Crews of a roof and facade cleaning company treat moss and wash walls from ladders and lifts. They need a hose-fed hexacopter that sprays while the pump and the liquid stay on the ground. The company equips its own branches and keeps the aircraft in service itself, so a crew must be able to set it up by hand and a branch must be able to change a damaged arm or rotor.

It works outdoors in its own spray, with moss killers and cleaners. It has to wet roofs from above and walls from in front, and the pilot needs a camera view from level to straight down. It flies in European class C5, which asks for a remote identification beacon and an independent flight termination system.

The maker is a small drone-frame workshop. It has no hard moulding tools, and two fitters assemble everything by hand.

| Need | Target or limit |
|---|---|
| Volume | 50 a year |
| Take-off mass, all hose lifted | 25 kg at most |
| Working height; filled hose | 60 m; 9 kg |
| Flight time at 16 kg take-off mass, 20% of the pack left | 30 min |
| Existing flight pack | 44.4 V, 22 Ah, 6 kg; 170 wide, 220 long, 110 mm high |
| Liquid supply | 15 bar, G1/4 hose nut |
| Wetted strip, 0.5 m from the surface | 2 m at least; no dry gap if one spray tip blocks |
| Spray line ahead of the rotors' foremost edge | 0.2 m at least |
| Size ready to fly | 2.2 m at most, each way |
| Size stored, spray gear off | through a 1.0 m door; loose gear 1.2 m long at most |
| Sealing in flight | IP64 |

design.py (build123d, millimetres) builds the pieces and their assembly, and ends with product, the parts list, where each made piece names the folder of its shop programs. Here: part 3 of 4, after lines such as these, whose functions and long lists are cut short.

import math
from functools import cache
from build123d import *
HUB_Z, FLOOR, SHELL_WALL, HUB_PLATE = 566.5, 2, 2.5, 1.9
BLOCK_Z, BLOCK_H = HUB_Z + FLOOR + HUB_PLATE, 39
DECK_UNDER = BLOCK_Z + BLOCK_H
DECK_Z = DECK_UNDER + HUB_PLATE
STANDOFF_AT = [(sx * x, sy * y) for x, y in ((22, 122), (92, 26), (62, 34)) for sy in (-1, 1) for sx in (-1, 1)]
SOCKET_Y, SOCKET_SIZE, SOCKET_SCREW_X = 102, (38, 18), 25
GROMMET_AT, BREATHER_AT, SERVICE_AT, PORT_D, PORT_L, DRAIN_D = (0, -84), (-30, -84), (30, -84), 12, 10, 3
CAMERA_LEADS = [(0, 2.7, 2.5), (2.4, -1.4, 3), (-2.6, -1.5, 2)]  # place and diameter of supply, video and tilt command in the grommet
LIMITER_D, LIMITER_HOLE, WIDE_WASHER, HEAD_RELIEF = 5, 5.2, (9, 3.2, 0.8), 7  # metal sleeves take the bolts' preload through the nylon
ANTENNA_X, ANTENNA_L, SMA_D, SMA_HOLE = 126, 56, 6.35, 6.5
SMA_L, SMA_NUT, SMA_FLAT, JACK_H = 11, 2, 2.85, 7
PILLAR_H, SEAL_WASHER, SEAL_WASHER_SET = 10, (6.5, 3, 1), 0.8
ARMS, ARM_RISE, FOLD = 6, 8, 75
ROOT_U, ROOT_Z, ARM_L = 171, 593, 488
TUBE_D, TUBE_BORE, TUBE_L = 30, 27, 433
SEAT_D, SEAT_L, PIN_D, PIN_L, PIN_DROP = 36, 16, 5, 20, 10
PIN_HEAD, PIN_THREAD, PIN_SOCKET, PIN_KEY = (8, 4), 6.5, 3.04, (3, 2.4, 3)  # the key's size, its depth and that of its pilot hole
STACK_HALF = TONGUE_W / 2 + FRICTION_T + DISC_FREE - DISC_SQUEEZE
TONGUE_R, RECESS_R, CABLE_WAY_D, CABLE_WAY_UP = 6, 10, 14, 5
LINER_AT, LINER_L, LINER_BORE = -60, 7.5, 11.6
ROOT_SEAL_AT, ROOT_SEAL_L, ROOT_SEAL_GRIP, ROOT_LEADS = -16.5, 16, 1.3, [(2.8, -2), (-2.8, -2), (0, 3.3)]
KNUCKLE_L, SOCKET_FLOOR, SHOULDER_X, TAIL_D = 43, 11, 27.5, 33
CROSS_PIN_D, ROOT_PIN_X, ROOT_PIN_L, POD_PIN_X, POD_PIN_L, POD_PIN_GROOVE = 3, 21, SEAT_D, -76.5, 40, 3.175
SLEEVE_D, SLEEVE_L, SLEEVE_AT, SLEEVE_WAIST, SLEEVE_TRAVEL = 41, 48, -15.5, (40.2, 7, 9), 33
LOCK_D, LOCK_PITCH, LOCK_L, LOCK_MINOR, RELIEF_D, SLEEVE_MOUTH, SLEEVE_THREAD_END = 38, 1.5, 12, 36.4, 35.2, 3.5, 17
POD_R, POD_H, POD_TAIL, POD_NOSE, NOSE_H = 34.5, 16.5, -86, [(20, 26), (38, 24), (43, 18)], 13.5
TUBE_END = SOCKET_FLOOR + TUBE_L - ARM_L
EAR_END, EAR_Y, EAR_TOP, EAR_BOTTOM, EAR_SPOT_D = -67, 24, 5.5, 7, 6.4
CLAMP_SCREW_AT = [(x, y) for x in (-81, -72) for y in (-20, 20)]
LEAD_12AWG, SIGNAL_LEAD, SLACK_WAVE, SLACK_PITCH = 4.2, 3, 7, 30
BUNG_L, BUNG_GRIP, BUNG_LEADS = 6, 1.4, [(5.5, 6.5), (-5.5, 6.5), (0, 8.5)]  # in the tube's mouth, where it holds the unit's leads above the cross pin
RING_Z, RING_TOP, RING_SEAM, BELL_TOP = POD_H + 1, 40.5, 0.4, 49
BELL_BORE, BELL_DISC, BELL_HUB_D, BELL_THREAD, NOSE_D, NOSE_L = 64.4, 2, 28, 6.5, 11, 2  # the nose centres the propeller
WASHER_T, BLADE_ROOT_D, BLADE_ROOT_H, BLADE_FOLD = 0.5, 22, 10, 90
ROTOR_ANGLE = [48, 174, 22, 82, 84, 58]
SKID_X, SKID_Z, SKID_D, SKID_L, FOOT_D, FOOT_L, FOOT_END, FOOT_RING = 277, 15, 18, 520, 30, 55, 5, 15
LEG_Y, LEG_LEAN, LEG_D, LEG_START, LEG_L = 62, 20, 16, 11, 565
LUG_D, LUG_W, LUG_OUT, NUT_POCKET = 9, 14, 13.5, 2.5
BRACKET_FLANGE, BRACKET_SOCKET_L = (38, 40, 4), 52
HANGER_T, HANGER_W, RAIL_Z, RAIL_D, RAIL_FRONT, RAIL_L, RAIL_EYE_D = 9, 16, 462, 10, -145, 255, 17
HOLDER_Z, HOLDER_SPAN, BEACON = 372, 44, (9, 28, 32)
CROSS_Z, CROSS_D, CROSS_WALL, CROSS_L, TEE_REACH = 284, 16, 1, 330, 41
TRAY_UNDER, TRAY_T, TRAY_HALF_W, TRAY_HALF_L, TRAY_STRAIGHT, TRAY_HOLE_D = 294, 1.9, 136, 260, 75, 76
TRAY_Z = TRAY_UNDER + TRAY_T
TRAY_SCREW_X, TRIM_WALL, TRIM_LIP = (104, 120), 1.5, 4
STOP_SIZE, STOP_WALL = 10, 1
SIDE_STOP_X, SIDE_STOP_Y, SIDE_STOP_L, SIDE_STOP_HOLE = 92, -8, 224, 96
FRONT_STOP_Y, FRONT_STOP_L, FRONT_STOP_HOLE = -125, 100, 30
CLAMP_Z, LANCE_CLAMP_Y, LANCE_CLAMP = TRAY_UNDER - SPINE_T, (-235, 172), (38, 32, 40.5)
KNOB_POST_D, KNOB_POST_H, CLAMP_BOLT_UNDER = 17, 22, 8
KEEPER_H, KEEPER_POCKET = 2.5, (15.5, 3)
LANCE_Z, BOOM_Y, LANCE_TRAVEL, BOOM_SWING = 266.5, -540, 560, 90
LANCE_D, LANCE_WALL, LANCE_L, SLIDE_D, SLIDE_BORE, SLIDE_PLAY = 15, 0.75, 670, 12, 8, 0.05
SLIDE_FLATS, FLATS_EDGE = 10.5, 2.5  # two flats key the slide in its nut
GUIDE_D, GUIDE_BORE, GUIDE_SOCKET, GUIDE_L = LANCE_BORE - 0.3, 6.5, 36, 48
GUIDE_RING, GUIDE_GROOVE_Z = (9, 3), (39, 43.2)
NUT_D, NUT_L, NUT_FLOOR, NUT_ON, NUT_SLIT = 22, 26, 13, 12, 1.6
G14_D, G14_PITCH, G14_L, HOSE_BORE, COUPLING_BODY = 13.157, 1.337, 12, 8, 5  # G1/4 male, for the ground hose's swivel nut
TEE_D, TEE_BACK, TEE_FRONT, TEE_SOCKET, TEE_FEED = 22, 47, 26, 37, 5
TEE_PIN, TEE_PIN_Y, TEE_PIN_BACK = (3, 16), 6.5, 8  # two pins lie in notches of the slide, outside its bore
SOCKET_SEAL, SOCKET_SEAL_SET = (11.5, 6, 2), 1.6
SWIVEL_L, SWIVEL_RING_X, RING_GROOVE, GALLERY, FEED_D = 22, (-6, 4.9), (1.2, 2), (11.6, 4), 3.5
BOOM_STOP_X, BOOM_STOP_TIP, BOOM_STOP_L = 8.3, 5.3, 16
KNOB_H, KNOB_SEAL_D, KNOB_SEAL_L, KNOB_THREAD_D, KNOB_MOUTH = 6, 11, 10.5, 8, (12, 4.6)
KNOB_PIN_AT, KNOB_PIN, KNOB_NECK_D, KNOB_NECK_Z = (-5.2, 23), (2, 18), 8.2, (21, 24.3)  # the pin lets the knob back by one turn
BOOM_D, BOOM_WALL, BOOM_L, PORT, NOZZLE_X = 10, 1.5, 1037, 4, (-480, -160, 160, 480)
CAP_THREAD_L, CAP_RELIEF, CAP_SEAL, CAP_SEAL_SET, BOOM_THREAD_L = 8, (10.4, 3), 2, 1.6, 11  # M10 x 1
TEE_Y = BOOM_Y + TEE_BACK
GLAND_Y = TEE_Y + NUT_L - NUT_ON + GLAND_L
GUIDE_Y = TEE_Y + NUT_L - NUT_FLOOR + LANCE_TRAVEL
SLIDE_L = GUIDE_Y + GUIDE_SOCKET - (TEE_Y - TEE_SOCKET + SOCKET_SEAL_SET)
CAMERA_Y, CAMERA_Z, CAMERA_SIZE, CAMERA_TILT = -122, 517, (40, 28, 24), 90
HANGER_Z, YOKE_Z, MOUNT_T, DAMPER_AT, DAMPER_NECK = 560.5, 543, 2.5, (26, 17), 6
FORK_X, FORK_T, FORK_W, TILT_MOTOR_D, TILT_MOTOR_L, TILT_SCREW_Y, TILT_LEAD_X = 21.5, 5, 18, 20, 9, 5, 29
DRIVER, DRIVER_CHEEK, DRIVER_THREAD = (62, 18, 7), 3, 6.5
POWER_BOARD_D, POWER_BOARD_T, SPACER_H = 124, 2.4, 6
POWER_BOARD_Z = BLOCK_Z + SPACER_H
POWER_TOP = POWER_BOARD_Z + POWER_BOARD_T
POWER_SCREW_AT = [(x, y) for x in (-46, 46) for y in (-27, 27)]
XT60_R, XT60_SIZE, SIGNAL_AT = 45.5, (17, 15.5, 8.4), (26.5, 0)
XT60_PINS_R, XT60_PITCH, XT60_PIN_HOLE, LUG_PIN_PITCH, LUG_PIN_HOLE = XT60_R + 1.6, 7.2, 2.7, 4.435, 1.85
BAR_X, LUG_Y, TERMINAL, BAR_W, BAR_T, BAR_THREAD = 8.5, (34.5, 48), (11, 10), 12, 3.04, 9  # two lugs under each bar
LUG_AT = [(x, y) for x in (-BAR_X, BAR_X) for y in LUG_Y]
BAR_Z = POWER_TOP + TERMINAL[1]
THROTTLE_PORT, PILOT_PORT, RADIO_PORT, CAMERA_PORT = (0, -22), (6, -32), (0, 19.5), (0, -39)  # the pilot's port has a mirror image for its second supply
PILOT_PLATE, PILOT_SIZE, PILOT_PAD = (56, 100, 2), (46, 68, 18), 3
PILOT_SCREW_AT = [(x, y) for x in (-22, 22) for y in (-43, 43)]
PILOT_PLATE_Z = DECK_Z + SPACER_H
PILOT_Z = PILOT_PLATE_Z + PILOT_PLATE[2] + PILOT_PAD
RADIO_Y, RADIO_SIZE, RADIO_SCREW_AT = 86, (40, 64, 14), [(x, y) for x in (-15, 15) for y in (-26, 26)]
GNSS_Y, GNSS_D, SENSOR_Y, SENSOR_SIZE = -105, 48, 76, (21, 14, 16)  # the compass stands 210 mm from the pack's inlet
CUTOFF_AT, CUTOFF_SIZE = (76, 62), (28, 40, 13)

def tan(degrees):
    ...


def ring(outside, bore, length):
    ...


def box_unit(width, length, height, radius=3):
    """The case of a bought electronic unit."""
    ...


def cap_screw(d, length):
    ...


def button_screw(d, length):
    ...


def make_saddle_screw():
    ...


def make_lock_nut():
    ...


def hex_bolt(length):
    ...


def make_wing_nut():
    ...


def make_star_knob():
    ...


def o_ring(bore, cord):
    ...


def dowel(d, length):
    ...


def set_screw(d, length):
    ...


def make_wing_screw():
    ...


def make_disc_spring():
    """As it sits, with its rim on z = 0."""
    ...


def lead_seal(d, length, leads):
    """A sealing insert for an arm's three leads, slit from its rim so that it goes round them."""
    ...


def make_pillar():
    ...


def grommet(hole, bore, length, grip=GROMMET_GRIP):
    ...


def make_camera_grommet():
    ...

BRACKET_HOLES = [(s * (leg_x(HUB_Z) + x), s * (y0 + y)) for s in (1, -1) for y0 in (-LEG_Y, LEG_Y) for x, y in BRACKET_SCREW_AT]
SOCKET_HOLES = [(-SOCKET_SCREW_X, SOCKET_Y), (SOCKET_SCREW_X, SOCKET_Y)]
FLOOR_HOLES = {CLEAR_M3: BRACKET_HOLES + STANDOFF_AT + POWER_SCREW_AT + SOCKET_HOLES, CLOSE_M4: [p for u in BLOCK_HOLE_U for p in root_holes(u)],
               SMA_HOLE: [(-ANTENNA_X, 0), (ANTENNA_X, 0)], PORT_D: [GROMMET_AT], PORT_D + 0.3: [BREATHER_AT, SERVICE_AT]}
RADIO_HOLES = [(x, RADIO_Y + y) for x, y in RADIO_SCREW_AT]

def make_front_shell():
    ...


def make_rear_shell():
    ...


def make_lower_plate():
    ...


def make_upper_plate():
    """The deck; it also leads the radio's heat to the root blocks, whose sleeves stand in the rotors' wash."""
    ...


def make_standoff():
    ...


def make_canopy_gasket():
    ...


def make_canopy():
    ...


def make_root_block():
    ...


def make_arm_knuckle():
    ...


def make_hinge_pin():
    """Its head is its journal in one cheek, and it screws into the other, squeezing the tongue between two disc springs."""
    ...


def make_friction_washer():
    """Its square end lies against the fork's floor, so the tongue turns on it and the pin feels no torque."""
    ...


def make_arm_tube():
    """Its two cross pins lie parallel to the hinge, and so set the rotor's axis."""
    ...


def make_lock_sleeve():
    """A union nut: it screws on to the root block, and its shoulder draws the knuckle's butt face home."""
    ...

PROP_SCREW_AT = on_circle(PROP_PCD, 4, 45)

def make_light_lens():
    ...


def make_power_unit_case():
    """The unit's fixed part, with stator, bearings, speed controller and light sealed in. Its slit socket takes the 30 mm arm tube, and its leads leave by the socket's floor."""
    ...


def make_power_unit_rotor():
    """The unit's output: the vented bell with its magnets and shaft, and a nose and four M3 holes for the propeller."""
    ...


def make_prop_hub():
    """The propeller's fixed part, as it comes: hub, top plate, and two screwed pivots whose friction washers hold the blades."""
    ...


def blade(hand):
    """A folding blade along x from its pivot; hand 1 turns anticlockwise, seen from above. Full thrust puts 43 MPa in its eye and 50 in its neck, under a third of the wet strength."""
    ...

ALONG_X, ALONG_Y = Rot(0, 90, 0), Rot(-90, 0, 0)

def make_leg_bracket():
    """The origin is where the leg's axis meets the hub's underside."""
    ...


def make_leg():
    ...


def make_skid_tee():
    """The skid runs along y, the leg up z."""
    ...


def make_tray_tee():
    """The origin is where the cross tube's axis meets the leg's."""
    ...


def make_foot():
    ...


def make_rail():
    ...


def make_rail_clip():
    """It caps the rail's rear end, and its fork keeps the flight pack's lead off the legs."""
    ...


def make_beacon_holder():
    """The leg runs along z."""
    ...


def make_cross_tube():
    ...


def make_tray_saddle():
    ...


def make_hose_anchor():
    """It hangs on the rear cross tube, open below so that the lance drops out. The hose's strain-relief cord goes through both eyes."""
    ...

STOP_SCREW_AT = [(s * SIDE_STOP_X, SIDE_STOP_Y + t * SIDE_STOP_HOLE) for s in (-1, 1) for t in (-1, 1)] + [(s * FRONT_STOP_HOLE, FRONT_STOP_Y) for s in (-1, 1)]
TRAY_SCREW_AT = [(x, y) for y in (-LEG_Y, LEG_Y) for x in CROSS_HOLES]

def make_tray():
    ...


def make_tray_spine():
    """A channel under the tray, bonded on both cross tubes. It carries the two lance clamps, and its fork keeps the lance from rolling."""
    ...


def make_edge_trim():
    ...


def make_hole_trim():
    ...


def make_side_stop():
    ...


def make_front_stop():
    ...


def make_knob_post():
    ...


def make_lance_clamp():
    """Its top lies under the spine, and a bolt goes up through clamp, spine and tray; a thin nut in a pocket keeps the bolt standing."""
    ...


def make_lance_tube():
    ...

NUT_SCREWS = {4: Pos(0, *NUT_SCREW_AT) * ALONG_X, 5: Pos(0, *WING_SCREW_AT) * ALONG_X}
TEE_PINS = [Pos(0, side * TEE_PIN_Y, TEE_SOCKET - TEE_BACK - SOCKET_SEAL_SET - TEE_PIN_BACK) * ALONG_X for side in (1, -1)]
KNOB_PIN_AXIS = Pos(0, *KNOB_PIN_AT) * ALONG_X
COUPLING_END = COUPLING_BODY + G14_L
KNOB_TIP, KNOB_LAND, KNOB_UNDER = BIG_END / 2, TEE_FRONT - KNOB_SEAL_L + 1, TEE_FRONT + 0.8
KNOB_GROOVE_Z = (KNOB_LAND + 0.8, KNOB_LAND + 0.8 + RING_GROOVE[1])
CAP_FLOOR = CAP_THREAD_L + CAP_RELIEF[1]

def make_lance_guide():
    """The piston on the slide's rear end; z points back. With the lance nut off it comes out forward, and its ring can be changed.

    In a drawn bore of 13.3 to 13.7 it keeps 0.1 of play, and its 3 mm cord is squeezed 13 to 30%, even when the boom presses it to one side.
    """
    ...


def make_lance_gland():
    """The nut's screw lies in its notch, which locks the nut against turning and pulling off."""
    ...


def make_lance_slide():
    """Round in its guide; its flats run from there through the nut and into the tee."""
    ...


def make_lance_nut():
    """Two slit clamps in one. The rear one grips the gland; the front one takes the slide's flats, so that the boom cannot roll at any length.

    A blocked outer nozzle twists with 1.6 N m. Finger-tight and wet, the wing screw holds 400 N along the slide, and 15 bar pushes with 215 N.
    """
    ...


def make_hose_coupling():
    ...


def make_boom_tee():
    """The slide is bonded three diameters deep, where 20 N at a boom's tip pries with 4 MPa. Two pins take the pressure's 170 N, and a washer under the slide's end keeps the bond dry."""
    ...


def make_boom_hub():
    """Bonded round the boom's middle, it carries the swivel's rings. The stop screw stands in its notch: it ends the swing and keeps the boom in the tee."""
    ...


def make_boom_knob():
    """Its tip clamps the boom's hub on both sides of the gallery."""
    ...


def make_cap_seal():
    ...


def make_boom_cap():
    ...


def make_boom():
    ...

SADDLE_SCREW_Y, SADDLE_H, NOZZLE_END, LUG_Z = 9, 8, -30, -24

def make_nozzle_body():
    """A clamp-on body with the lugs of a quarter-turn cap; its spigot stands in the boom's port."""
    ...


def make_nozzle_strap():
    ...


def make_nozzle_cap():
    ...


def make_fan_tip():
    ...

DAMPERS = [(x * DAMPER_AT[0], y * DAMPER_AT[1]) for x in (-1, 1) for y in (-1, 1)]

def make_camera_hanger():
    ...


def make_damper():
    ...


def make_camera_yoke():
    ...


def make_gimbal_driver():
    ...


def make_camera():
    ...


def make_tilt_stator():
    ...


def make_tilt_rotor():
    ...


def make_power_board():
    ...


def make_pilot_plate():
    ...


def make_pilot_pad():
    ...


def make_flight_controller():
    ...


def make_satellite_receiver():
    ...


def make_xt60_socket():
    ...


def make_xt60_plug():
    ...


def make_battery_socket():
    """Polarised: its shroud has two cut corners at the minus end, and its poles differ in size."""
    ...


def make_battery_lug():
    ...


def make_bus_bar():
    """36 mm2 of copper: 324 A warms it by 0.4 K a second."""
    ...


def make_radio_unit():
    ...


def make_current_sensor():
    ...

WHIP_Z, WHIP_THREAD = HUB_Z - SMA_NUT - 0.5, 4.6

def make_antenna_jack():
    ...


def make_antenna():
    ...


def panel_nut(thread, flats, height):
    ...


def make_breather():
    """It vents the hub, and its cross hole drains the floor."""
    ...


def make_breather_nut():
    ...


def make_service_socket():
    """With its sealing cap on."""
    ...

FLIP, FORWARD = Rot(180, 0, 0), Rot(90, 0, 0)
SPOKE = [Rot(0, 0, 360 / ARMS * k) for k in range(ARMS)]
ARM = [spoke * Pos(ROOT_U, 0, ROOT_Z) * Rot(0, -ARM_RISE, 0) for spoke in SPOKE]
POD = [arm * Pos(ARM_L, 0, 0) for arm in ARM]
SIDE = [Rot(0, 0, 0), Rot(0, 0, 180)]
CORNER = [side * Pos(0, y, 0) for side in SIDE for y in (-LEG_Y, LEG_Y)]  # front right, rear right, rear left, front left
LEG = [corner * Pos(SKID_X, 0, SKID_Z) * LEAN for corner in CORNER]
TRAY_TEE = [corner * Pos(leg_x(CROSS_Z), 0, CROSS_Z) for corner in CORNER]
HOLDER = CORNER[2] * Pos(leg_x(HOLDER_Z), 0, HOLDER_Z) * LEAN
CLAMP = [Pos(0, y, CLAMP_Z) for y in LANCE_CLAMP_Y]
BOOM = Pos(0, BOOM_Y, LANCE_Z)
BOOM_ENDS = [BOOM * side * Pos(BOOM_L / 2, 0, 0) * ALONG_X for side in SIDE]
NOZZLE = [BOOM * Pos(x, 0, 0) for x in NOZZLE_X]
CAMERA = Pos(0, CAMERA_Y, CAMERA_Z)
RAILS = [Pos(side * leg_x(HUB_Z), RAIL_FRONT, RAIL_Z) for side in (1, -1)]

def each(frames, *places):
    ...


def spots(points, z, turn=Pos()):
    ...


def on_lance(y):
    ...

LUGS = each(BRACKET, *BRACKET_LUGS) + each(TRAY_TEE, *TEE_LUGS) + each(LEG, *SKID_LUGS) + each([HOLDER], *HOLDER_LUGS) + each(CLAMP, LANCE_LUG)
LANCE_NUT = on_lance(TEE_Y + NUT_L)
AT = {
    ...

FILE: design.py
    "Pinch bolt": each(LUGS, Pos(0, 0, LUG_W / 2)), "Pinch nut": each(LUGS, Pos(0, 0, NUT_POCKET - LUG_W / 2) * FLIP),
    "Rail": each(RAILS, ALONG_Y), "Rail clip": [rail * Pos(0, RAIL_L - 10, 0) * ALONG_Y * side for rail, side in zip(RAILS, SIDE)],
    "Beacon holder": [HOLDER], "Beacon": [HOLDER * Pos(21, 0, 0) * ALONG_X],
    "Tray tee": TRAY_TEE, "Cross tube": [Pos(0, y, CROSS_Z) for y in (-LEG_Y, LEG_Y)], "Hose anchor": [Pos(0, LEG_Y, CROSS_Z)],
    "Tray saddle": [corner * Pos(sum(TRAY_SCREW_X) / 2, 0, CROSS_Z) * turn for turn in (Pos(), FLIP) for corner in CORNER],
    "Tray": [Pos(0, 0, TRAY_UNDER)], "Edge trim": [Pos(0, 0, TRAY_UNDER)], "Hole trim": [Pos(0, 0, TRAY_UNDER)], "Tray spine": [Pos(0, 0, TRAY_UNDER)],
    "Tray screw": spots(TRAY_SCREW_AT, TRAY_Z), "Tray nut": spots(TRAY_SCREW_AT, 2 * CROSS_Z - TRAY_UNDER, FLIP),
    "Side stop": spots([(-SIDE_STOP_X, SIDE_STOP_Y), (SIDE_STOP_X, SIDE_STOP_Y)], TRAY_Z + STOP_SIZE / 2, Rot(0, 0, 90)), "Front stop": [Pos(0, FRONT_STOP_Y, TRAY_Z + STOP_SIZE / 2)],
    "Stop sleeve": [Pos(x, y, TRAY_Z + STOP_WALL) * Rot(0, 0, turn) for (x, y), turn in zip(STOP_SCREW_AT, (-90, 90, -90, 90, 180, 0))],
    "Stop screw": spots(STOP_SCREW_AT, TRAY_Z + STOP_SIZE), "Stop nut": spots(STOP_SCREW_AT, TRAY_UNDER, FLIP),
    "Lance clamp": CLAMP, "Front clamp bolt": [CLAMP[0] * Pos(0, 0, -CLAMP_BOLT_UNDER) * FLIP], "Rear clamp bolt": [CLAMP[1] * Pos(0, 0, -CLAMP_BOLT_UNDER) * FLIP],
    "Keeper nut": each(CLAMP, Pos(0, 0, -KEEPER_POCKET[1])),
    "Wing nut": [Pos(0, LANCE_CLAMP_Y[0], TRAY_Z)], "Knob post": [Pos(0, LANCE_CLAMP_Y[1], TRAY_Z)], "Star knob": [Pos(0, LANCE_CLAMP_Y[1], TRAY_Z + KNOB_POST_H)],
    "Lance tube": [on_lance(GLAND_Y + LANCE_L)], "Lance gland": [on_lance(GLAND_Y)], "Hose coupling": [on_lance(GLAND_Y + LANCE_L) * FLIP * Rot(0, 0, 90)],
    "Lance nut": [LANCE_NUT], "Nut screw": [LANCE_NUT * NUT_SCREWS[4] * Pos(0, 0, NUT_D / 2)], "Wing screw": [LANCE_NUT * NUT_SCREWS[5] * Pos(0, 0, NUT_D / 2)],
    "Lance slide": [on_lance(GUIDE_Y + GUIDE_SOCKET)], "Lance guide": [on_lance(GUIDE_Y) * FLIP], "Guide seal": [on_lance(GUIDE_Y + sum(GUIDE_GROOVE_Z) / 2)],
    "Socket seal": [on_lance(TEE_Y - TEE_SOCKET) * FLIP], "Tee pin": each(each([on_lance(BOOM_Y)], *TEE_PINS), Pos(0, 0, -TEE_PIN[1] / 2)),
    "Boom tee": [on_lance(BOOM_Y)], "Boom hub": [BOOM], "Small tee seal": [BOOM * Pos(SWIVEL_RING_X[0], 0, 0) * ALONG_X], "Large tee seal": [BOOM * Pos(SWIVEL_RING_X[1], 0, 0) * ALONG_X],
    "Boom stop": [on_lance(BOOM_Y) * Pos(BOOM_STOP_X, 0, BOOM_STOP_TIP + BOOM_STOP_L)], "Knob pin": [on_lance(BOOM_Y) * KNOB_PIN_AXIS * Pos(0, 0, -KNOB_PIN[1] / 2)],
    "Boom knob": [on_lance(BOOM_Y)], "Knob seal": [on_lance(BOOM_Y - sum(KNOB_GROOVE_Z) / 2)],
    "Boom": [BOOM], "Boom cap": each(BOOM_ENDS, Pos(0, 0, CAP_SEAL_SET - CAP_FLOOR)), "Cap seal": each(BOOM_ENDS, Pos(0, 0, CAP_SEAL_SET - CAP_SEAL)),
    "Nozzle body": NOZZLE, "Nozzle strap": NOZZLE, "Saddle screw": each(NOZZLE, *spots([(0, -SADDLE_SCREW_Y), (0, SADDLE_SCREW_Y)], SADDLE_H - 2.5)),
    "Strainer seal": each(NOZZLE, Pos(0, 0, NOZZLE_END - 2.2)), "Fan tip": NOZZLE, "Nozzle cap": NOZZLE,
    "Camera hanger": [Pos(0, CAMERA_Y, HANGER_Z)], "Hanger screw": spots(STANDOFF_AT[:2], HANGER_Z - WIDE_WASHER[2], FLIP),
    "Hanger sleeve": spots(STANDOFF_AT[:2], HANGER_Z), "Hanger washer": spots(STANDOFF_AT[:2], HANGER_Z, FLIP),
    "Driver screw": [Pos(0, CAMERA_Y, YOKE_Z + MOUNT_T + DRIVER[2] / 2) * side * Pos(DRIVER[0] / 2 + DRIVER_CHEEK, 0, 0) * ALONG_X for side in SIDE],
    "Damper": each([Pos(0, CAMERA_Y, 0)], *spots(DAMPERS, YOKE_Z + MOUNT_T)), "Camera yoke": [Pos(0, CAMERA_Y, YOKE_Z)], "Gimbal driver": [Pos(0, CAMERA_Y, YOKE_Z + MOUNT_T)],
    "Camera": [CAMERA], "Tilt stator": [CAMERA * Pos(FORK_X, 0, 0) * ALONG_X], "Tilt rotor": [CAMERA * Pos(CAMERA_SIZE[0] / 2 - TILT_MOTOR_L, 0, 0) * ALONG_X],
    "Tilt screw": [CAMERA * Pos(FORK_X + FORK_T, y, 0) * ALONG_X for y in (-TILT_SCREW_Y, TILT_SCREW_Y)], "Camera pivot": [CAMERA * Pos(-FORK_X - FORK_T, 0, 0) * ALONG_X],
    "Power board": [Pos(0, 0, POWER_BOARD_Z)], "Spacer": spots(POWER_SCREW_AT, BLOCK_Z) + spots(PILOT_SCREW_AT, DECK_Z),
    "Board screw": spots(POWER_SCREW_AT, HUB_Z, FLIP), "Board nut": spots(POWER_SCREW_AT, POWER_TOP),
    "Motor socket": each(SPOKE, Pos(XT60_R, 0, POWER_TOP)), "Motor plug": each(SPOKE, Pos(XT60_R + XT60_SIZE[0], 0, POWER_TOP)),
    "Battery lug": spots(LUG_AT, POWER_TOP), "Current sensor": [Pos(BAR_X, SENSOR_Y, BAR_Z + BAR_T / 2)],
    "Bus bar": spots([(-BAR_X, 0), (BAR_X, 0)], BAR_Z), "Bar screw": spots([*LUG_AT, (-BAR_X, SOCKET_Y), (BAR_X, SOCKET_Y)], BAR_Z + BAR_T),
    "Battery socket": [Pos(0, SOCKET_Y, HUB_Z)], "Socket screw": spots(SOCKET_HOLES, HUB_Z - 2.5, FLIP), "Socket nut": spots(SOCKET_HOLES, BLOCK_Z),
    "Pilot plate": [Pos(0, 0, PILOT_PLATE_Z)], "Pilot screw": spots(PILOT_SCREW_AT, PILOT_PLATE_Z + PILOT_PLATE[2]), "Pilot nut": spots(PILOT_SCREW_AT, DECK_UNDER, FLIP),
    "Pilot pad": [Pos(0, 0, PILOT_Z - PILOT_PAD)], "Flight controller": [Pos(0, 0, PILOT_Z)],
    "Radio unit": [Pos(0, RADIO_Y, DECK_Z)], "Satellite receiver": [Pos(0, GNSS_Y, DECK_Z)], "Termination unit": [Pos(*CUTOFF_AT, DECK_Z)],
    "Radio screw": spots(RADIO_HOLES, DECK_UNDER, FLIP), "Service socket": [Pos(*SERVICE_AT, HUB_Z) * FLIP], "Service nut": [Pos(*SERVICE_AT, BLOCK_Z)],
    "Antenna jack": spots(FLOOR_HOLES[SMA_HOLE], BLOCK_Z), "Antenna nut": spots(FLOOR_HOLES[SMA_HOLE], HUB_Z, FLIP), "Antenna": spots(FLOOR_HOLES[SMA_HOLE], WHIP_Z),
    "Camera grommet": [Pos(*GROMMET_AT, HUB_Z) * FLIP], "Breather": [Pos(*BREATHER_AT, HUB_Z) * FLIP], "Breather nut": [Pos(*BREATHER_AT, BLOCK_Z)],
}

if __name__ == "__main__":
    assembly = Compound(children=[
        *[at * make_lower_plate() for at in AT["Lower plate"]],  # Lower plate
        *[at * make_front_shell() for at in AT["Front shell"]],  # Front shell
        *[at * make_rear_shell() for at in AT["Rear shell"]],  # Rear shell
        *[at * make_upper_plate() for at in AT["Upper plate"]],  # Upper plate
        *[at * make_standoff() for at in AT["Standoff"]],  # Standoff
        *[at * button_screw(3, 8) for at in AT["Standoff screw"]],  # Standoff screw
        *[at * button_screw(3, 8) for at in AT["Deck screw"]],  # Deck screw
        *[at * make_canopy_gasket() for at in AT["Canopy gasket"]],  # Canopy gasket
        *[at * make_canopy() for at in AT["Canopy"]],  # Canopy
        *[at * make_pillar() for at in AT["Pillar"]],  # Pillar
        *[at * ring(*SEAL_WASHER) for at in AT["Sealing washer"]],  # Sealing washer
        *[at * button_screw(3, 8) for at in AT["Canopy screw"]],  # Canopy screw
        *[at * make_root_block() for at in AT["Root block"]],  # Root block
        *[at * button_screw(4, 10) for at in AT["Root screw"]],  # Root screw
        *[at * button_screw(4, 10) for at in AT["Root top screw"]],  # Root top screw
        *[at * make_hinge_pin() for at in AT["Hinge pin"]],  # Hinge pin
        *[at * make_friction_washer() for at in AT["Friction washer"]],  # Friction washer
        *[at * make_disc_spring() for at in AT["Disc spring"]],  # Disc spring
        *[at * make_arm_knuckle() for at in AT["Arm knuckle"]],  # Arm knuckle
        *[at * grommet(CABLE_WAY_D, LINER_BORE, LINER_L) for at in AT["Root liner"]],  # Root liner
        *[at * lead_seal(CABLE_WAY_D + ROOT_SEAL_GRIP, ROOT_SEAL_L, tuple(ROOT_LEADS)) for at in AT["Root seal"]],  # Root seal
        *[at * grommet(CABLE_WAY_D, LINER_BORE, SOCKET_FLOOR - 0.5) for at in AT["Knuckle grommet"]],  # Knuckle grommet
        *[at * o_ring(35, 1.8) for at in AT["Sleeve ring"]],  # Sleeve ring
        *[at * make_lock_sleeve() for at in AT["Lock sleeve"]],  # Lock sleeve
        *[at * make_arm_tube() for at in AT["Arm tube"]],  # Arm tube
        *[at * dowel(CROSS_PIN_D, ROOT_PIN_L) for at in AT["Root pin"]],  # Root pin
        *[at * dowel(CROSS_PIN_D, POD_PIN_L) for at in AT["Pod pin"]],  # Pod pin
        *[at * lead_seal(TUBE_BORE + BUNG_GRIP, BUNG_L, tuple(BUNG_LEADS)) for at in AT["Tube bung"]],  # Tube bung
        *[at * make_power_unit_case() for at in AT["Power unit case"]],  # Power unit case
        *[at * make_power_unit_rotor() for at in AT["Power unit rotor"]],  # Power unit rotor
        *[at * make_light_lens() for at in AT["Light lens"]],  # Light lens
        *[at * cap_screw(3, 12) for at in AT["Pod clamp screw"]],  # Pod clamp screw
        *[at * make_prop_hub() for at in AT["Prop hub"]],  # Prop hub
        *[at * cap_screw(3, 10) for at in AT["Prop screw"]],  # Prop screw
        *[at * blade(1) for at in AT["Blade CCW"]],  # Blade CCW
        *[at * blade(-1) for at in AT["Blade CW"]],  # Blade CW
        *[at * make_leg_bracket() for at in AT["Leg bracket"]],  # Leg bracket
        *[at * ring(LIMITER_D, 3.2, BRACKET_FLANGE[2] + FLOOR) for at in AT["Bracket sleeve"]],  # Bracket sleeve
        *[at * ring(*WIDE_WASHER) for at in AT["Bracket washer"]],  # Bracket washer
        *[at * button_screw(3, 16) for at in AT["Bracket screw"]],  # Bracket screw
        *[at * make_lock_nut() for at in AT["Bracket nut"]],  # Bracket nut
        *[at * make_leg() for at in AT["Leg"]],  # Leg
        *[at * cap_screw(3, 25) for at in AT["Leg bolt"]],  # Leg bolt
        *[at * make_lock_nut() for at in AT["Leg nut"]],  # Leg nut
        *[at * make_skid_tee() for at in AT["Skid tee"]],  # Skid tee
        *[at * ring(SKID_D, SKID_D - 2, SKID_L) for at in AT["Skid"]],  # Skid
        *[at * make_foot() for at in AT["Foot"]],  # Foot
        *[at * cap_screw(3, 16) for at in AT["Pinch bolt"]],  # Pinch bolt
        *[at * make_lock_nut() for at in AT["Pinch nut"]],  # Pinch nut
        *[at * make_rail() for at in AT["Rail"]],  # Rail
        *[at * make_rail_clip() for at in AT["Rail clip"]],  # Rail clip
        *[at * make_beacon_holder() for at in AT["Beacon holder"]],  # Beacon holder
        *[at * box_unit(*BEACON[::-1]) for at in AT["Beacon"]],  # Beacon
        *[at * make_tray_tee() for at in AT["Tray tee"]],  # Tray tee
        *[at * make_cross_tube() for at in AT["Cross tube"]],  # Cross tube
        *[at * make_hose_anchor() for at in AT["Hose anchor"]],  # Hose anchor
        *[at * make_tray_saddle() for at in AT["Tray saddle"]],  # Tray saddle
        *[at * make_tray() for at in AT["Tray"]],  # Tray
        *[at * make_tray_spine() for at in AT["Tray spine"]],  # Tray spine
        *[at * make_edge_trim() for at in AT["Edge trim"]],  # Edge trim
        *[at * make_hole_trim() for at in AT["Hole trim"]],  # Hole trim
        *[at * cap_screw(3, 30) for at in AT["Tray screw"]],  # Tray screw
        *[at * make_lock_nut() for at in AT["Tray nut"]],  # Tray nut
        *[at * make_side_stop() for at in AT["Side stop"]],  # Side stop
        *[at * make_front_stop() for at in AT["Front stop"]],  # Front stop
        *[at * ring(6, 3.2, STOP_SIZE - 2 * STOP_WALL) for at in AT["Stop sleeve"]],  # Stop sleeve
        *[at * button_screw(3, 20) for at in AT["Stop screw"]],  # Stop screw
        *[at * make_lock_nut() for at in AT["Stop nut"]],  # Stop nut
        *[at * make_lance_clamp() for at in AT["Lance clamp"]],  # Lance clamp
        *[at * hex_bolt(30) for at in AT["Front clamp bolt"]],  # Front clamp bolt
        *[at * hex_bolt(50) for at in AT["Rear clamp bolt"]],  # Rear clamp bolt
        *[at * panel_nut(5, 8, KEEPER_H) for at in AT["Keeper nut"]],  # Keeper nut
        *[at * make_wing_nut() for at in AT["Wing nut"]],  # Wing nut
        *[at * make_knob_post() for at in AT["Knob post"]],  # Knob post
        *[at * make_star_knob() for at in AT["Star knob"]],  # Star knob
        *[at * make_lance_tube() for at in AT["Lance tube"]],  # Lance tube
        *[at * make_lance_gland() for at in AT["Lance gland"]],  # Lance gland
        *[at * make_lance_nut() for at in AT["Lance nut"]],  # Lance nut
        *[at * cap_screw(4, 20) for at in AT["Nut screw"]],  # Nut screw
        *[at * make_wing_screw() for at in AT["Wing screw"]],  # Wing screw
        *[at * make_hose_coupling() for at in AT["Hose coupling"]],  # Hose coupling
        *[at * make_lance_slide() for at in AT["Lance slide"]],  # Lance slide
        *[at * make_lance_guide() for at in AT["Lance guide"]],  # Lance guide
        *[at * o_ring(*GUIDE_RING) for at in AT["Guide seal"]],  # Guide seal
        *[at * make_boom_tee() for at in AT["Boom tee"]],  # Boom tee
        *[at * ring(*SOCKET_SEAL) for at in AT["Socket seal"]],  # Socket seal
        *[at * dowel(*TEE_PIN) for at in AT["Tee pin"]],  # Tee pin
        *[at * make_boom_hub() for at in AT["Boom hub"]],  # Boom hub

        *[at * o_ring(11.5, 1.5) for at in AT["Small tee seal"]],  # Small tee seal
        *[at * o_ring(12.5, 1.5) for at in AT["Large tee seal"]],  # Large tee seal
        *[at * set_screw(3, BOOM_STOP_L) for at in AT["Boom stop"]],  # Boom stop
        *[at * make_boom_knob() for at in AT["Boom knob"]],  # Boom knob
        *[at * o_ring(8.5, 1.5) for at in AT["Knob seal"]],  # Knob seal
        *[at * dowel(*KNOB_PIN) for at in AT["Knob pin"]],  # Knob pin
        *[at * make_boom() for at in AT["Boom"]],  # Boom
        *[at * make_boom_cap() for at in AT["Boom cap"]],  # Boom cap
        *[at * make_cap_seal() for at in AT["Cap seal"]],  # Cap seal
        *[at * make_nozzle_body() for at in AT["Nozzle body"]],  # Nozzle body
        *[at * make_nozzle_strap() for at in AT["Nozzle strap"]],  # Nozzle strap
        *[at * make_saddle_screw() for at in AT["Saddle screw"]],  # Saddle screw
        *[at * ring(15, 7, 2.4) for at in AT["Strainer seal"]],  # Strainer seal
        *[at * make_fan_tip() for at in AT["Fan tip"]],  # Fan tip
        *[at * make_nozzle_cap() for at in AT["Nozzle cap"]],  # Nozzle cap
        *[at * make_camera_hanger() for at in AT["Camera hanger"]],  # Camera hanger
        *[at * ring(LIMITER_D, 3.2, HUB_Z + FLOOR - HANGER_Z) for at in AT["Hanger sleeve"]],  # Hanger sleeve
        *[at * ring(*WIDE_WASHER) for at in AT["Hanger washer"]],  # Hanger washer
        *[at * button_screw(3, 16) for at in AT["Hanger screw"]],  # Hanger screw
        *[at * make_damper() for at in AT["Damper"]],  # Damper
        *[at * make_camera_yoke() for at in AT["Camera yoke"]],  # Camera yoke
        *[at * make_gimbal_driver() for at in AT["Gimbal driver"]],  # Gimbal driver
        *[at * button_screw(3, 8) for at in AT["Driver screw"]],  # Driver screw
        *[at * make_camera() for at in AT["Camera"]],  # Camera
        *[at * make_tilt_stator() for at in AT["Tilt stator"]],  # Tilt stator
        *[at * make_tilt_rotor() for at in AT["Tilt rotor"]],  # Tilt rotor
        *[at * cap_screw(2, 8) for at in AT["Tilt screw"]],  # Tilt screw
        *[at * dowel(3, 12) for at in AT["Camera pivot"]],  # Camera pivot
        *[at * make_power_board() for at in AT["Power board"]],  # Power board
        *[at * ring(6, 3.2, SPACER_H) for at in AT["Spacer"]],  # Spacer
        *[at * button_screw(3, 20) for at in AT["Board screw"]],  # Board screw
        *[at * make_lock_nut() for at in AT["Board nut"]],  # Board nut
        *[at * make_xt60_socket() for at in AT["Motor socket"]],  # Motor socket
        *[at * make_xt60_plug() for at in AT["Motor plug"]],  # Motor plug
        *[at * make_battery_lug() for at in AT["Battery lug"]],  # Battery lug
        *[at * make_bus_bar() for at in AT["Bus bar"]],  # Bus bar
        *[at * button_screw(5, 10) for at in AT["Bar screw"]],  # Bar screw
        *[at * make_current_sensor() for at in AT["Current sensor"]],  # Current sensor
        *[at * make_battery_socket() for at in AT["Battery socket"]],  # Battery socket
        *[at * button_screw(3, 12) for at in AT["Socket screw"]],  # Socket screw
        *[at * make_lock_nut() for at in AT["Socket nut"]],  # Socket nut
        *[at * make_pilot_plate() for at in AT["Pilot plate"]],  # Pilot plate
        *[at * button_screw(3, 16) for at in AT["Pilot screw"]],  # Pilot screw
        *[at * make_lock_nut() for at in AT["Pilot nut"]],  # Pilot nut
        *[at * make_pilot_pad() for at in AT["Pilot pad"]],  # Pilot pad
        *[at * make_flight_controller() for at in AT["Flight controller"]],  # Flight controller
        *[at * make_radio_unit() for at in AT["Radio unit"]],  # Radio unit
        *[at * button_screw(3, 8) for at in AT["Radio screw"]],  # Radio screw
        *[at * make_satellite_receiver() for at in AT["Satellite receiver"]],  # Satellite receiver
        *[at * box_unit(*CUTOFF_SIZE) for at in AT["Termination unit"]],  # Termination unit
        *[at * make_antenna_jack() for at in AT["Antenna jack"]],  # Antenna jack
        *[at * make_antenna() for at in AT["Antenna"]],  # Antenna
        *[at * panel_nut(SMA_D, 8, SMA_NUT) for at in AT["Antenna nut"]],  # Antenna nut
        *[at * make_camera_grommet() for at in AT["Camera grommet"]],  # Camera grommet
        *[at * make_breather() for at in AT["Breather"]],  # Breather
        *[at * make_breather_nut() for at in AT["Breather nut"]],  # Breather nut
        *[at * make_service_socket() for at in AT["Service socket"]],  # Service socket
        *[at * panel_nut(PORT_D, 17, 5) for at in AT["Service nut"]],  # Service nut
    ])

    def names(piece, *numbers):
        return [f"{piece}-{n}" for n in numbers or range(1, len(AT[piece]) + 1)]

    def share(k, piece):
        """The numbers of the copies that belong to arm k."""
        count = len(AT[piece]) // ARMS
        return range(k * count + 1, (k + 1) * count + 1)

    def of(k, *pieces):
        return [name for piece in pieces for name in names(piece, *share(k, piece))]

    def every(*pieces):
        return [name for piece in pieces for name in names(piece)]

    def blades(k):
        return "Blade CW" if k % 2 else "Blade CCW", k // 2 * 2 + 1, k // 2 * 2 + 2

    def point(frame, *p):
        return [round(v, 3) for v in (frame * Pos(*p)).position]

    def way(frame, *p):
        return [round(v, 6) for v in (frame * Pos(*p)).position - frame.position]

    X, Y, Z = (1, 0, 0), (0, 1, 0), (0, 0, 1)
    BACK_X, BACK_Y, BACK_Z = (-1, 0, 0), (0, -1, 0), (0, 0, -1)

    def put(piece, side=Z, travel=30, numbers=(), **more):
        """The steps that bring these copies in, each from that side of its own frame."""
        steps = {}
        for n in numbers or range(1, len(AT[piece]) + 1):
            steps.setdefault(tuple(v + 0.0 for v in way(AT[piece][n - 1], *side)), []).append(f"{piece}-{n}")
        return [{"put": copies, "from": list(direction), "travel": travel, **more} for direction, copies in steps.items()]

    def aside(group, steps, direction, travel):
        return [{"group": group, "steps": steps}, {"put": ["@" + group], "from": list(direction), "travel": travel}]

    def pinch(*numbers):
        return put("Pinch nut", Z, 20, numbers) + put("Pinch bolt", Z, 32, numbers)

    def arm_steps(k):
        mine = lambda piece, side=Z, travel=30: put(piece, side, travel, share(k, piece))
        # the unit's leads go down the tube ahead of it, and are drawn on from the hub as it slides home
        power_unit = {"put": of(k, "Power unit case", "Power unit rotor", "Light lens"), "from": way(POD[k], *X), "travel": TUBE_END - POD_TAIL + 10}
        below = lambda piece: {"put": of(k, piece), "from": way(ARM[k], *BACK_Z), "travel": 25}
        return [*mine("Sleeve ring", Z, 30), *mine("Root seal", Z, 30), *mine("Arm knuckle", X), below("Friction washer"), below("Disc spring"), *mine("Hinge pin", Z, 40),
                *mine("Knuckle grommet", Z, 45), *mine("Arm tube", X, 40), *mine("Root pin", Z, 40), *mine("Lock sleeve", Z, 480), *mine("Tube bung", Z, 15),
                power_unit, *mine("Pod pin", Z, 50), *mine("Pod clamp screw")]

    def propeller_steps(k):
        return [{"put": of(k, "Prop hub") + names(*blades(k)), "from": way(POD[k], *Z), "travel": 25}, *put("Prop screw", Z, 25, share(k, "Prop screw"))]

    def bracket_washer_steps():
        """Each slides in under its flange from the nearer edge."""
        edge = lambda y: math.copysign(1, y) * math.copysign(1, abs(y) - LEG_Y)
        return [{"put": [name for name, (x, y) in zip(names("Bracket washer"), BRACKET_HOLES) if edge(y) == side], "path": [[0, 0, -2], [0, 15 * side, 0], [0, 0, -110]]} for side in (1, -1)]

    def leg_frame_steps():
        """The left legs take a tee and a cross tube each; spine and anchor slide on to the tubes; the right legs then go up through the far tees."""
        down_leg = [-v for v in way(LEG[2], *Z)]
        return [*put("Leg", BACK_Z, 60, [3, 4]), *put("Beacon holder", BACK_Z, 420), *put("Beacon", Z, 15), {"put": names("Tray tee", 3, 4), "from": down_leg, "travel": 320},
                *put("Cross tube", X, 40), {"put": every("Tray spine", "Hose anchor"), "from": X, "travel": 230}, *put("Tray tee", X, 40, [1, 2]), *put("Leg", BACK_Z, 360, [1, 2])]

    def lance_steps():
        """Lance and boom are built and pressure-tested on the bench; they go on and come off as one, by the wing nut and the star knob."""
        clamp = lambda n, bolt: [{"put": names("Lance clamp", n)}, *put(bolt, Z, 90), *put("Keeper nut", Z, 50, [n])]
        caps = [step for n, end in enumerate(BOOM_ENDS, 1) for step in aside(f"cap {n}", [{"put": names("Boom cap", n)}, *put("Cap seal", BACK_Z, 15, [n])], way(end, *Z), 15)]
        boom = [{"put": ["Boom-1"]}, *aside("hub", [{"put": ["Boom hub-1"]}, *put("Small tee seal", BACK_Z, 12), *put("Large tee seal", Z, 12)], X, 540),
                *put("Boom tee", BACK_X, 540), *put("Boom stop", Z, 25), *aside("knob", [{"put": ["Boom knob-1"]}, *put("Knob seal", BACK_Z, 20)], BACK_Y, 25), *put("Knob pin", Z, 25), *caps,
                *put("Nozzle body", BACK_Z), *put("Nozzle strap"), *put("Saddle screw"), *put("Strainer seal", BACK_Z), *put("Fan tip", BACK_Z),
                *[{"put": [f"Nozzle cap-{n}"], "turn": {"at": point(nozzle, 0, 0, 0), "axis": Z, "angle": -90}, "from": BACK_Z, "travel": 30} for n, nozzle in enumerate(NOZZLE, 1)]]
        return [{"put": ["Lance tube-1"]}, *put("Hose coupling"), *aside("rear clamp", clamp(2, "Rear clamp bolt"), BACK_Y, 660), *aside("front clamp", clamp(1, "Front clamp bolt"), BACK_Y, 260),
                *pinch(len(LUGS) - 1, len(LUGS)), *put("Lance gland", Z, 40),
                *aside("slide", [{"put": ["Lance slide-1"]}, *put("Lance guide", Z, 45), *put("Guide seal", BACK_Z, 12)], BACK_Y, 640),
                *put("Lance nut", Z, 70), *put("Nut screw"), *put("Wing screw"),
                *aside("boom", [*boom, *put("Socket seal", Z, 45)], BACK_Y, 45), *put("Tee pin", Z, 25)]

    def wire(d, colour, *through):
        return {"d": d, "finish": f"{colour} rubber", "through": [[body, point(frame, *p), way(frame, *heading)] for body, frame, p, heading in through]}

    def hub_wire(d, colour, *through):
        return wire(d, colour, *[("frame", Pos(), p, heading) for p, heading in through])

    def arm_cables(k):
        arm, plug_x, plug_z = f"arm {k + 1}", XT60_R + XT60_SIZE[0] + 10, POWER_TOP + XT60_SIZE[2] / 2

        def through_arm(root, bung):
            """Through liner, seal and grommet, over the root's pin, along the tube in waves that give the 22 mm which the fold takes, over the pod's pin, and through the bung into the power unit."""
            v, w = root[0], root[1] + CABLE_WAY_UP
            waves = [(arm, ARM[k], (ROOT_PIN_X + n * SLACK_PITCH, v, root[1] - SLACK_WAVE * (-1) ** (n + 1)), X) for n in range(1, 8)]
            return [*[("frame", ARM[k], (x, v, w), X) for x in (LINER_AT - 2, -2)], (arm, ARM[k], (ROOT_PIN_X, v, w + 1), X), *waves,
                    *[(arm, POD[k], (x, *bung), X) for x in (POD_PIN_X, TUBE_END)]]

        cables = [wire(LEAD_12AWG, colour, ("frame", SPOKE[k], (plug_x, side * XT60_PITCH / 2, plug_z), X), *through_arm(root, bung))
                  for side, colour, root, bung in zip((1, -1), ("red", "black"), ROOT_LEADS, BUNG_LEADS)]
        return cables + [wire(SIGNAL_LEAD, "grey", ("frame", SPOKE[k], (*SIGNAL_AT, POWER_TOP), Z), ("frame", SPOKE[k], (SIGNAL_AT[0] + 15, 0, POWER_TOP + 15), X),
                              *through_arm(ROOT_LEADS[2], BUNG_LEADS[2]))]

    ports, sides, units = PILOT_Z + 6, PILOT_Z + 5, DECK_Z + 7  # where leads enter the flight controller's sockets, its sides, and the units on the deck
    pilot_x, radio_x, cutoff_x, under = PILOT_SIZE[0] / 2, RADIO_SIZE[0] / 2, CUTOFF_AT[0] - CUTOFF_SIZE[0] / 2, POWER_TOP + 21
    to_camera = lambda n, x: [*[((GROMMET_AT[0] + CAMERA_LEADS[n][0], GROMMET_AT[1] + CAMERA_LEADS[n][1], z), BACK_Z) for z in (BLOCK_Z + 6, HUB_Z - 1.5)],
                              ((x, CAMERA_Y + DRIVER[1] / 2, YOKE_Z + 6), BACK_Y)]
    # Supply rails, and what hangs on them:
    #   44.4 V (50.4 full), 70 A in hover at 25 kg, 270 A at full thrust, 324 A with all six motors at their peak: 12-cell 22 Ah flight pack on the tray
    #     -> polarised anti-spark battery socket -> two bolted bus bars, plus through the current sensor -> battery lugs -> power board -> six XT60 plugs
    #     -> the power units' own 12 AWG pairs in the arms -> power units, each with its speed controller (80 A), motor and light wired inside.
    #   5 V 1 A, twice: power board U1 and U2 -> the flight controller's two inputs, of which either keeps it running -> satellite receiver, current sensor.
    #     U2 also switches the termination unit on and charges its cell, which bridges a loss of the pack.
    #   12 V 1 A, twice: power board U3 -> radio unit; U4 -> gimbal driver -> tilt motor with its magnetic encoder, and camera.
    #   The beacon has a cell of its own.
    # Protection: the pack brings its own management and its strap round the tray, and each speed controller limits its current. Each 100 V converter
    #   has a 2 A fuse that breaks 1,500 A, and a suppressor across the inlet clamps at 82 V. The socket's key keeps the poles right; the main path has no fuse, which could drop the aircraft.
    # Signals: flight controller -> termination unit -> power board -> grey lead in each arm -> power unit. The rotors have no encoder and no brake.
    #   Camera tilt: pilot -> radio unit -> flight controller's auxiliary output -> white lead (pulse width and ground) -> gimbal driver. Video: camera -> gimbal driver -> radio unit.
    #   The service socket under the nose reaches the flight controller, which also reports the termination unit's test and its cell.
    # Stop: the termination unit has its own receiver, and opens all six throttle lines whatever the flight controller does.
    # A power unit's leads are fed in from the arm's tip with bare ends and cut to length in the hub, where they get their XT60 and throttle plugs; the slit seals go round them.
    cables = [cable for k in range(ARMS) for cable in arm_cables(k)] + [
        hub_wire(3.5, "grey", ((*THROTTLE_PORT, POWER_TOP), Z), ((16, -8, under), (1, 1, 0)), ((37, 18, DECK_Z), (0.4, 1, 0.7)), ((44, 36, units), (0.4, 1, 0)), ((cutoff_x, CUTOFF_AT[1] - 12, units), X)),
        hub_wire(3.5, "grey", ((cutoff_x, CUTOFF_AT[1] - 4, units), BACK_X), ((40, 50, ports + 3), (-1, -0.7, 1)), ((25, 37, ports + 16), (-1, -1, 0)), ((13, 26, ports), BACK_Z)),
        *[hub_wire(2.5, "red", ((s * PILOT_PORT[0], PILOT_PORT[1], POWER_TOP), Z), ((s * 22, -26, under - 3), (s, 0.5, 0.3)), ((s * 37, -14, DECK_Z + 3), (0, 0.3, 1)), ((s * pilot_x, -10, sides), (-s, 0, 0)))
          for s in (1, -1)],
        hub_wire(2.5, "red", ((*RADIO_PORT, POWER_TOP), Z), ((-12, 34, under), (-1, 1.2, 0.2)), ((-34, 58, DECK_Z - 2), (-0.3, 0.8, 1)), ((-radio_x, RADIO_Y - 14, units + 2), X)),
        hub_wire(2.5, "red", ((*CAMERA_PORT, POWER_TOP), Z), ((-1, -65, POWER_TOP + 16), BACK_Y), *to_camera(0, -5)),
        hub_wire(3, "black", ((-radio_x, RADIO_Y + 4, units), BACK_X), ((-40, 72, DECK_Z + 2), (-0.2, -1, -0.7)), ((-46, 40, under + 2), BACK_Y), ((-46, -30, under + 2), BACK_Y),
                 ((-16, -72, under), (1, -0.7, -0.2)), *to_camera(1, 5)),
        hub_wire(2, "white", ((-13, -26, ports), Z), ((-21, -39, ports + 15), (-0.6, -1, 0)), ((-33, -68, DECK_Z - 1), (0.2, -0.6, -1)), ((-19, -82, under - 5), (1, -0.4, -0.4)), *to_camera(2, -12)),
        hub_wire(2.5, "grey", ((0, RADIO_Y - 22, DECK_Z + RADIO_SIZE[2]), Z), ((0, 44, ports + 15), BACK_Y), ((0, 26, ports), BACK_Z)),
        hub_wire(2.5, "black", ((0, GNSS_Y + GNSS_D / 2, units), Y), ((0, -40, ports + 13), Y), ((0, -26, ports), BACK_Z)),
        hub_wire(2, "grey", ((BAR_X + SENSOR_SIZE[0] / 2, SENSOR_Y, BAR_Z + 4), X), ((32, 66, DECK_Z - 2), (0, -0.6, 1)), ((33, 34, sides - 1), BACK_Y), ((pilot_x, 20, sides), BACK_X)),
        hub_wire(3, "grey", ((*SERVICE_AT, HUB_Z + PORT_L), Z), ((33, -68, DECK_Z - 1), (0, 0.5, 1)), ((21, -39, ports + 15), (-0.6, 1, 0)), ((13, -26, ports), BACK_Z)),
        *[hub_wire(1.8, "black", ((s * radio_x, RADIO_Y + 12, units), (s, 0, 0)), ((s * 46, 70, DECK_Z), (s * 0.5, -1, -0.7)), ((s * 72, 44, under - 4), (s * 0.4, -1, -0.3)),
                   ((s * 80, 18, POWER_TOP + 3), (s * 0.4, -1, -0.4)), ((s * 93, 3, POWER_TOP), (s, -0.5, 0.1)), ((s * 108, 0, BLOCK_Z + 14.1), (s, 0, tan(ARM_RISE))), ((s * 117, 0, BLOCK_Z + 15.4), (s, 0, tan(ARM_RISE))),
                   ((s * 123.5, 0, BLOCK_Z + 13.2), (s, 0, -1)), ((s * ANTENNA_X, 0, BLOCK_Z + JACK_H), BACK_Z)) for s in (1, -1)],
        hub_wire(1.5, "black", ((TILT_LEAD_X, CAMERA_Y, YOKE_Z + MOUNT_T), BACK_Z), ((TILT_LEAD_X + 3, CAMERA_Y, CAMERA_Z + 7), BACK_Z),
                 ((FORK_X + FORK_T - 1, CAMERA_Y, CAMERA_Z), BACK_X), ((FORK_X, CAMERA_Y, CAMERA_Z), BACK_X)),
        wire(1.5, "black", ("frame", Pos(), (0, CAMERA_Y + DRIVER[1] / 2, YOKE_Z + 7), Y), ("frame", Pos(), (0, CAMERA_Y + 18, YOKE_Z), BACK_Z),
             ("camera", CAMERA, (0, 25, 9), BACK_Z), ("camera", CAMERA, (0, CAMERA_SIZE[1] / 2, 0), BACK_Y)),
    ]

    def made(name, material, finish, **more):
        return {name: {"folder": name.lower().replace(" ", "_"), "material": material, "finish": finish, **more}}

    def unit(name, bought, material, finish, grams, **more):
        return {name: {"bought": bought, "material": material, "finish": finish, "grams": grams, **more}}

    def standard(size, *pieces, finish="stainless steel"):
        return {piece: {"bought": size, "finish": finish} for piece in pieces}

    def pairs(how, *pieces):
        """Joins copy 1 of a piece to copy 1 of its mate, 2 to 2, and so on."""
        return [[a, b, how] for first, second in pieces for a, b in zip(names(first), names(second))]

    def thread(male, d, pitch, start, end, along=Z):
        return {"male": male, "d": d, "pitch": pitch, "from": [start * v for v in along], "to": [end * v for v in along]}

    def tapped(d, pitch, at, depth):
        return {"male": False, "d": d, "pitch": pitch, "from": list(at), "to": [*at[:2], at[2] + depth]}

    ALLOY, LAMINATE, STAINLESS = "aluminium 6061-T6", "phenolic laminate", "stainless steel 316"
    BLACK, ANODISED, CARBON = "black plastic", "black anodised", "#2b2b2b plastic"
    POWER_UNIT = "X6 integrated power unit for a 30 mm tube: brushless motor 6215, 180 rpm/V, 44.4 V 2400 W, with 80 A speed controller, light and leads, sealed IPX6"
    PROPELLER = "folding propeller 24 x 11 inch on its hub with friction pivots, balanced, three of each hand"
    TURNS = 360 * (LOCK_L // LOCK_PITCH)  # these take a sleeve off its thread
    SLEEVE_RUN = ARM_L + POD_TAIL - SLEEVE_AT - SLEEVE_L  # undone, it stays captive between knuckle and pod
    SPIN = [1 - 2 * (k % 2) for k in range(ARMS)]
    stowed = lambda k: {f"rotor {k + 1}": 90 - ROTOR_ANGLE[k], f"blade {k + 1}a": BLADE_FOLD, f"blade {k + 1}b": -BLADE_FOLD, f"lock {k + 1}.turn": TURNS, f"lock {k + 1}.slide": SLEEVE_TRAVEL}
    spun = lambda degrees: {f"rotor {k + 1}": SPIN[k] * degrees for k in range(ARMS)}

    product = {
        "name": "Hose-fed roof-spraying hexacopter",
        "yearly": 50,
        "pieces": {
            **made("Lower plate", ALLOY, "aluminium"), **made("Upper plate", ALLOY, "aluminium"), **made("Pilot plate", LAMINATE, CARBON),
            **made("Front shell", "PA12", BLACK), **made("Rear shell", "PA12", BLACK), **made("Canopy", "ASA", "#e02219 plastic"),
            **made("Canopy gasket", "foam", "black rubber"), **made("Pilot pad", "foam", "dark grey rubber"), **made("Standoff", ALLOY, "aluminium"),
            **made("Root block", ALLOY, ANODISED, threads=[thread(True, LOCK_D, LOCK_PITCH, 0, -LOCK_L, X),
                                                           {"male": False, "d": PIN_D, "pitch": 0.8, "from": [0, -STACK_HALF, -PIN_DROP], "to": [0, -15, -PIN_DROP]}]),
            **made("Arm knuckle", ALLOY, ANODISED),
            **made("Hinge pin", "stainless steel 420", "stainless steel", threads=[thread(True, PIN_D, 0.8, PIN_THREAD - PIN_L, -PIN_L)]),
            **made("Friction washer", "phosphor bronze", "bronze"), **made("Tray spine", "aluminium 5052-H32", ANODISED),
            **made("Lock sleeve", ALLOY, ANODISED, threads=[thread(False, LOCK_D, LOCK_PITCH, SLEEVE_MOUTH, SLEEVE_THREAD_END)]),
            **made("Leg bracket", "PA12", BLACK), **made("Skid tee", "PA12", BLACK), **made("Tray tee", "PA12", BLACK), **made("Tray saddle", "PA12", BLACK),
            **made("Rail clip", "PA12", BLACK), **made("Beacon holder", "PA12", BLACK), **made("Hose anchor", "PA12", BLACK), **made("Lance clamp", "PA12", BLACK),
            **made("Camera hanger", "PA12", BLACK), **made("Camera yoke", "PA12", BLACK),
            **made("Bus bar", "copper", "aluminium"), **made("Boom hub", "brass C360", "brass"),
            **made("Rail", ALLOY, ANODISED), **made("Cross tube", ALLOY, ANODISED), **made("Side stop", "aluminium 6063-T6", "aluminium"), **made("Front stop", "aluminium 6063-T6", "aluminium"),
            **made("Knob post", "brass C360", "brass"), **made("Power board", "FR4", "green plastic"),
            **made("Lance tube", STAINLESS, "stainless steel"), **made("Lance guide", "brass C360", "brass"),
            **made("Lance gland", ALLOY, "aluminium"), **made("Lance nut", ALLOY, "aluminium"),
            **made("Hose coupling", STAINLESS, "stainless steel", threads=[thread(True, G14_D, G14_PITCH, COUPLING_BODY + 3, COUPLING_END)]),
            **made("Boom tee", ALLOY, ANODISED, threads=[thread(False, KNOB_THREAD_D, 1, 1, TEE_FRONT - KNOB_SEAL_L)]),
            **made("Boom knob", ALLOY, ANODISED, threads=[thread(True, KNOB_THREAD_D, 1, KNOB_TIP + 0.5, KNOB_LAND - 2)]),
            **made("Boom", ALLOY, "aluminium", threads=[thread(True, BOOM_D, 1, s * BOOM_L / 2, s * (BOOM_L / 2 - BOOM_THREAD_L), X) for s in (-1, 1)]),
            **made("Boom cap", "brass C360", "brass", threads=[thread(False, BOOM_D, 1, 0, CAP_THREAD_L)]),
            **unit("Arm tube", f"roll-wrapped carbon tube {TUBE_D} x {TUBE_BORE} x {TUBE_L}, cross-drilled 3", "carbon fibre", CARBON, 89),
            **unit("Lance slide", f"roll-wrapped carbon tube {SLIDE_D} x {SLIDE_BORE} x {SLIDE_L:.0f}, ground, with two flats {SLIDE_FLATS} across and two notches", "carbon fibre", CARBON, 59),
            **unit("Power unit case", POWER_UNIT, "aluminium", ANODISED, 455, threads=[tapped(3, 0.5, (x, y, 0), -EAR_BOTTOM) for x, y in CLAMP_SCREW_AT]),
            **unit("Power unit rotor", POWER_UNIT, "aluminium", ANODISED, 135, threads=[tapped(3, 0.5, (x, y, BELL_TOP), -BELL_THREAD) for x, y in PROP_SCREW_AT]),
            **unit("Light lens", POWER_UNIT, "PC", "clear", 2),
            **unit("Prop hub", PROPELLER, "aluminium", ANODISED, 40),
            **unit("Blade CCW", PROPELLER, "carbon-filled nylon", "#34332e plastic", 40),
            **unit("Blade CW", PROPELLER, "carbon-filled nylon", "#34332e plastic", 40),
            **unit("Foot", f"skid end cap for {SKID_D} mm tube", "rubber EPDM", "black rubber", 30),
            **unit("Leg", f"roll-wrapped carbon tube {LEG_D} x {LEG_D - 2} x {LEG_L}, cross-drilled 3.2", "carbon fibre", CARBON, 41),
            **unit("Skid", f"roll-wrapped carbon tube {SKID_D} x {SKID_D - 2} x {SKID_L}", "carbon fibre", CARBON, 43),
            **unit("Tray", f"carbon plate {TRAY_T} thick with a glass ply on both faces, cut and drilled to drawing, edges sealed", "carbon fibre", CARBON, 347),
            **unit("Pillar", "hexagon spacer M3 x 10, male and female", "aluminium", "aluminium", 0.6, threads=[thread(True, 3, 0.5, 0, -8), thread(False, 3, 0.5, PILLAR_H, PILLAR_H - 6)]),
            **unit("Sealing washer", "EPDM sealing washer 3 x 6.5 x 1", "rubber EPDM", "black rubber", 0.05),
            **unit("Disc spring", "conical spring washer DIN 6796 5, free height 1.55", "stainless spring steel 301", "stainless steel", 0.7),
            **unit("Socket seal", "flat sealing washer 6 x 11.5 x 2", "rubber FKM", "black rubber", 0.3),
            **unit("Bracket sleeve", "aluminium spacer 5 x 3.2 x 6", "aluminium", "aluminium", 0.2), **unit("Hanger sleeve", "aluminium spacer 5 x 3.2 x 8", "aluminium", "aluminium", 0.25),
            **unit("Bracket washer", "large washer ISO 7093 M3", "stainless steel 304", "stainless steel", 0.35),
            **unit("Hanger washer", "large washer ISO 7093 M3", "stainless steel 304", "stainless steel", 0.35),
            **unit("Root seal", "slit three-hole sealing insert for a 14 mm hole", "silicone", "black rubber", 2.7),
            **unit("Tube bung", "slit three-hole sealing insert for a 27 mm bore", "rubber EPDM", "black rubber", 4.3),
            **unit("Wing screw", "wing screw DIN 316 M5 x 20", "stainless steel 304", "stainless steel", 8, threads=[thread(True, 5, 0.8, 0, -20)]),
            **unit("Root liner", "short silicone cable grommet for a 14 mm hole", "silicone", "black rubber", 0.6),
            **unit("Knuckle grommet", "silicone cable grommet for a 14 mm hole", "silicone", "black rubber", 0.5),
            **unit("Stop sleeve", "aluminium spacer 6 x 3.2 x 8", "aluminium", "aluminium", 0.4),
            **unit("Spacer", "nylon spacer 6 x 3.2 x 6", "PA6", "white plastic", 0.2),
            **unit("Edge trim", "EPDM edge trim for 2 mm panels, 1300 long", "rubber EPDM", "black rubber", 25),
            **unit("Hole trim", "EPDM open grommet for a 76 mm hole", "rubber EPDM", "black rubber", 4),
            **unit("Star knob", "star knob 32 with M5 bush, tapped through", "PA6", BLACK, 9, threads=[thread(False, 5, 0.8, 0, 14)]),
            **unit("Cap seal", "blind sealing disc 10.2 x 2", "rubber FKM", "black rubber", 0.3),
            **unit("Nozzle body", "clamp-on nozzle body for 10 mm tube, 20 bar, with saddle seal", "acetal (POM)", BLACK, 8),
            **unit("Nozzle strap", "clamp strap of the nozzle body", "acetal (POM)", BLACK, 4),
            **unit("Nozzle cap", "quarter-turn nozzle cap", "acetal (POM)", BLACK, 5),
            **unit("Fan tip", "flat-fan tip 110-03, ceramic orifice", "acetal (POM)", "#12402c plastic", 1.5),
            **unit("Strainer seal", "tip seal with 50 mesh strainer", "rubber FKM", "black rubber", 1),
            **unit("Damper", "silicone gimbal damper 13 x 15", "silicone", "black rubber", 1.5),
            **unit("Camera", "sealed HD camera 12 V 3 W", "aluminium", BLACK, 42),
            **unit("Tilt stator", "direct-drive gimbal motor 1506 12 V with magnetic encoder", "steel", "blackened steel", 9,
                   threads=[tapped(2, 0.4, (0, y, 0), -4) for y in (-TILT_SCREW_Y, TILT_SCREW_Y)]),
            **unit("Tilt rotor", "direct-drive gimbal motor 1506 12 V with magnetic encoder", "steel", "blackened steel", 8),
            **unit("Gimbal driver", "sealed one-axis gimbal driver 12 V 1 A with pulse-width input", "ABS", BLACK, 9,
                   threads=[{"male": False, "d": 3, "pitch": 0.5, "from": [s * DRIVER[0] / 2, 0, DRIVER[2] / 2], "to": [s * (DRIVER[0] / 2 - DRIVER_THREAD), 0, DRIVER[2] / 2]} for s in (1, -1)]),
            **unit("Flight controller", "flight controller 5 V 3 W with two supply inputs, inertial sensors and barometer", "aluminium", "#e07818 plastic", 75),
            **unit("Radio unit", "control, telemetry and video air unit 12 V 8 W, cooled through its base", "aluminium", "dark grey plastic", 75,
                   threads=[tapped(3, 0.5, (x, y, 0), 7) for x, y in RADIO_SCREW_AT]),
            **unit("Satellite receiver", "GNSS receiver with compass 5 V", "ABS", BLACK, 35),
            **unit("Termination unit", "flight termination receiver 5 V, six throttle channels, with its own protected cell and charger", "ABS", "#d8b020 plastic", 30),
            **unit("Beacon", "remote identification beacon with its own protected cell", "ABS", BLACK, 16),
            **unit("Current sensor", "Hall current sensor 400 A for a 12 x 3 bar", "PBT-GF30", "#2050a0 plastic", 14),
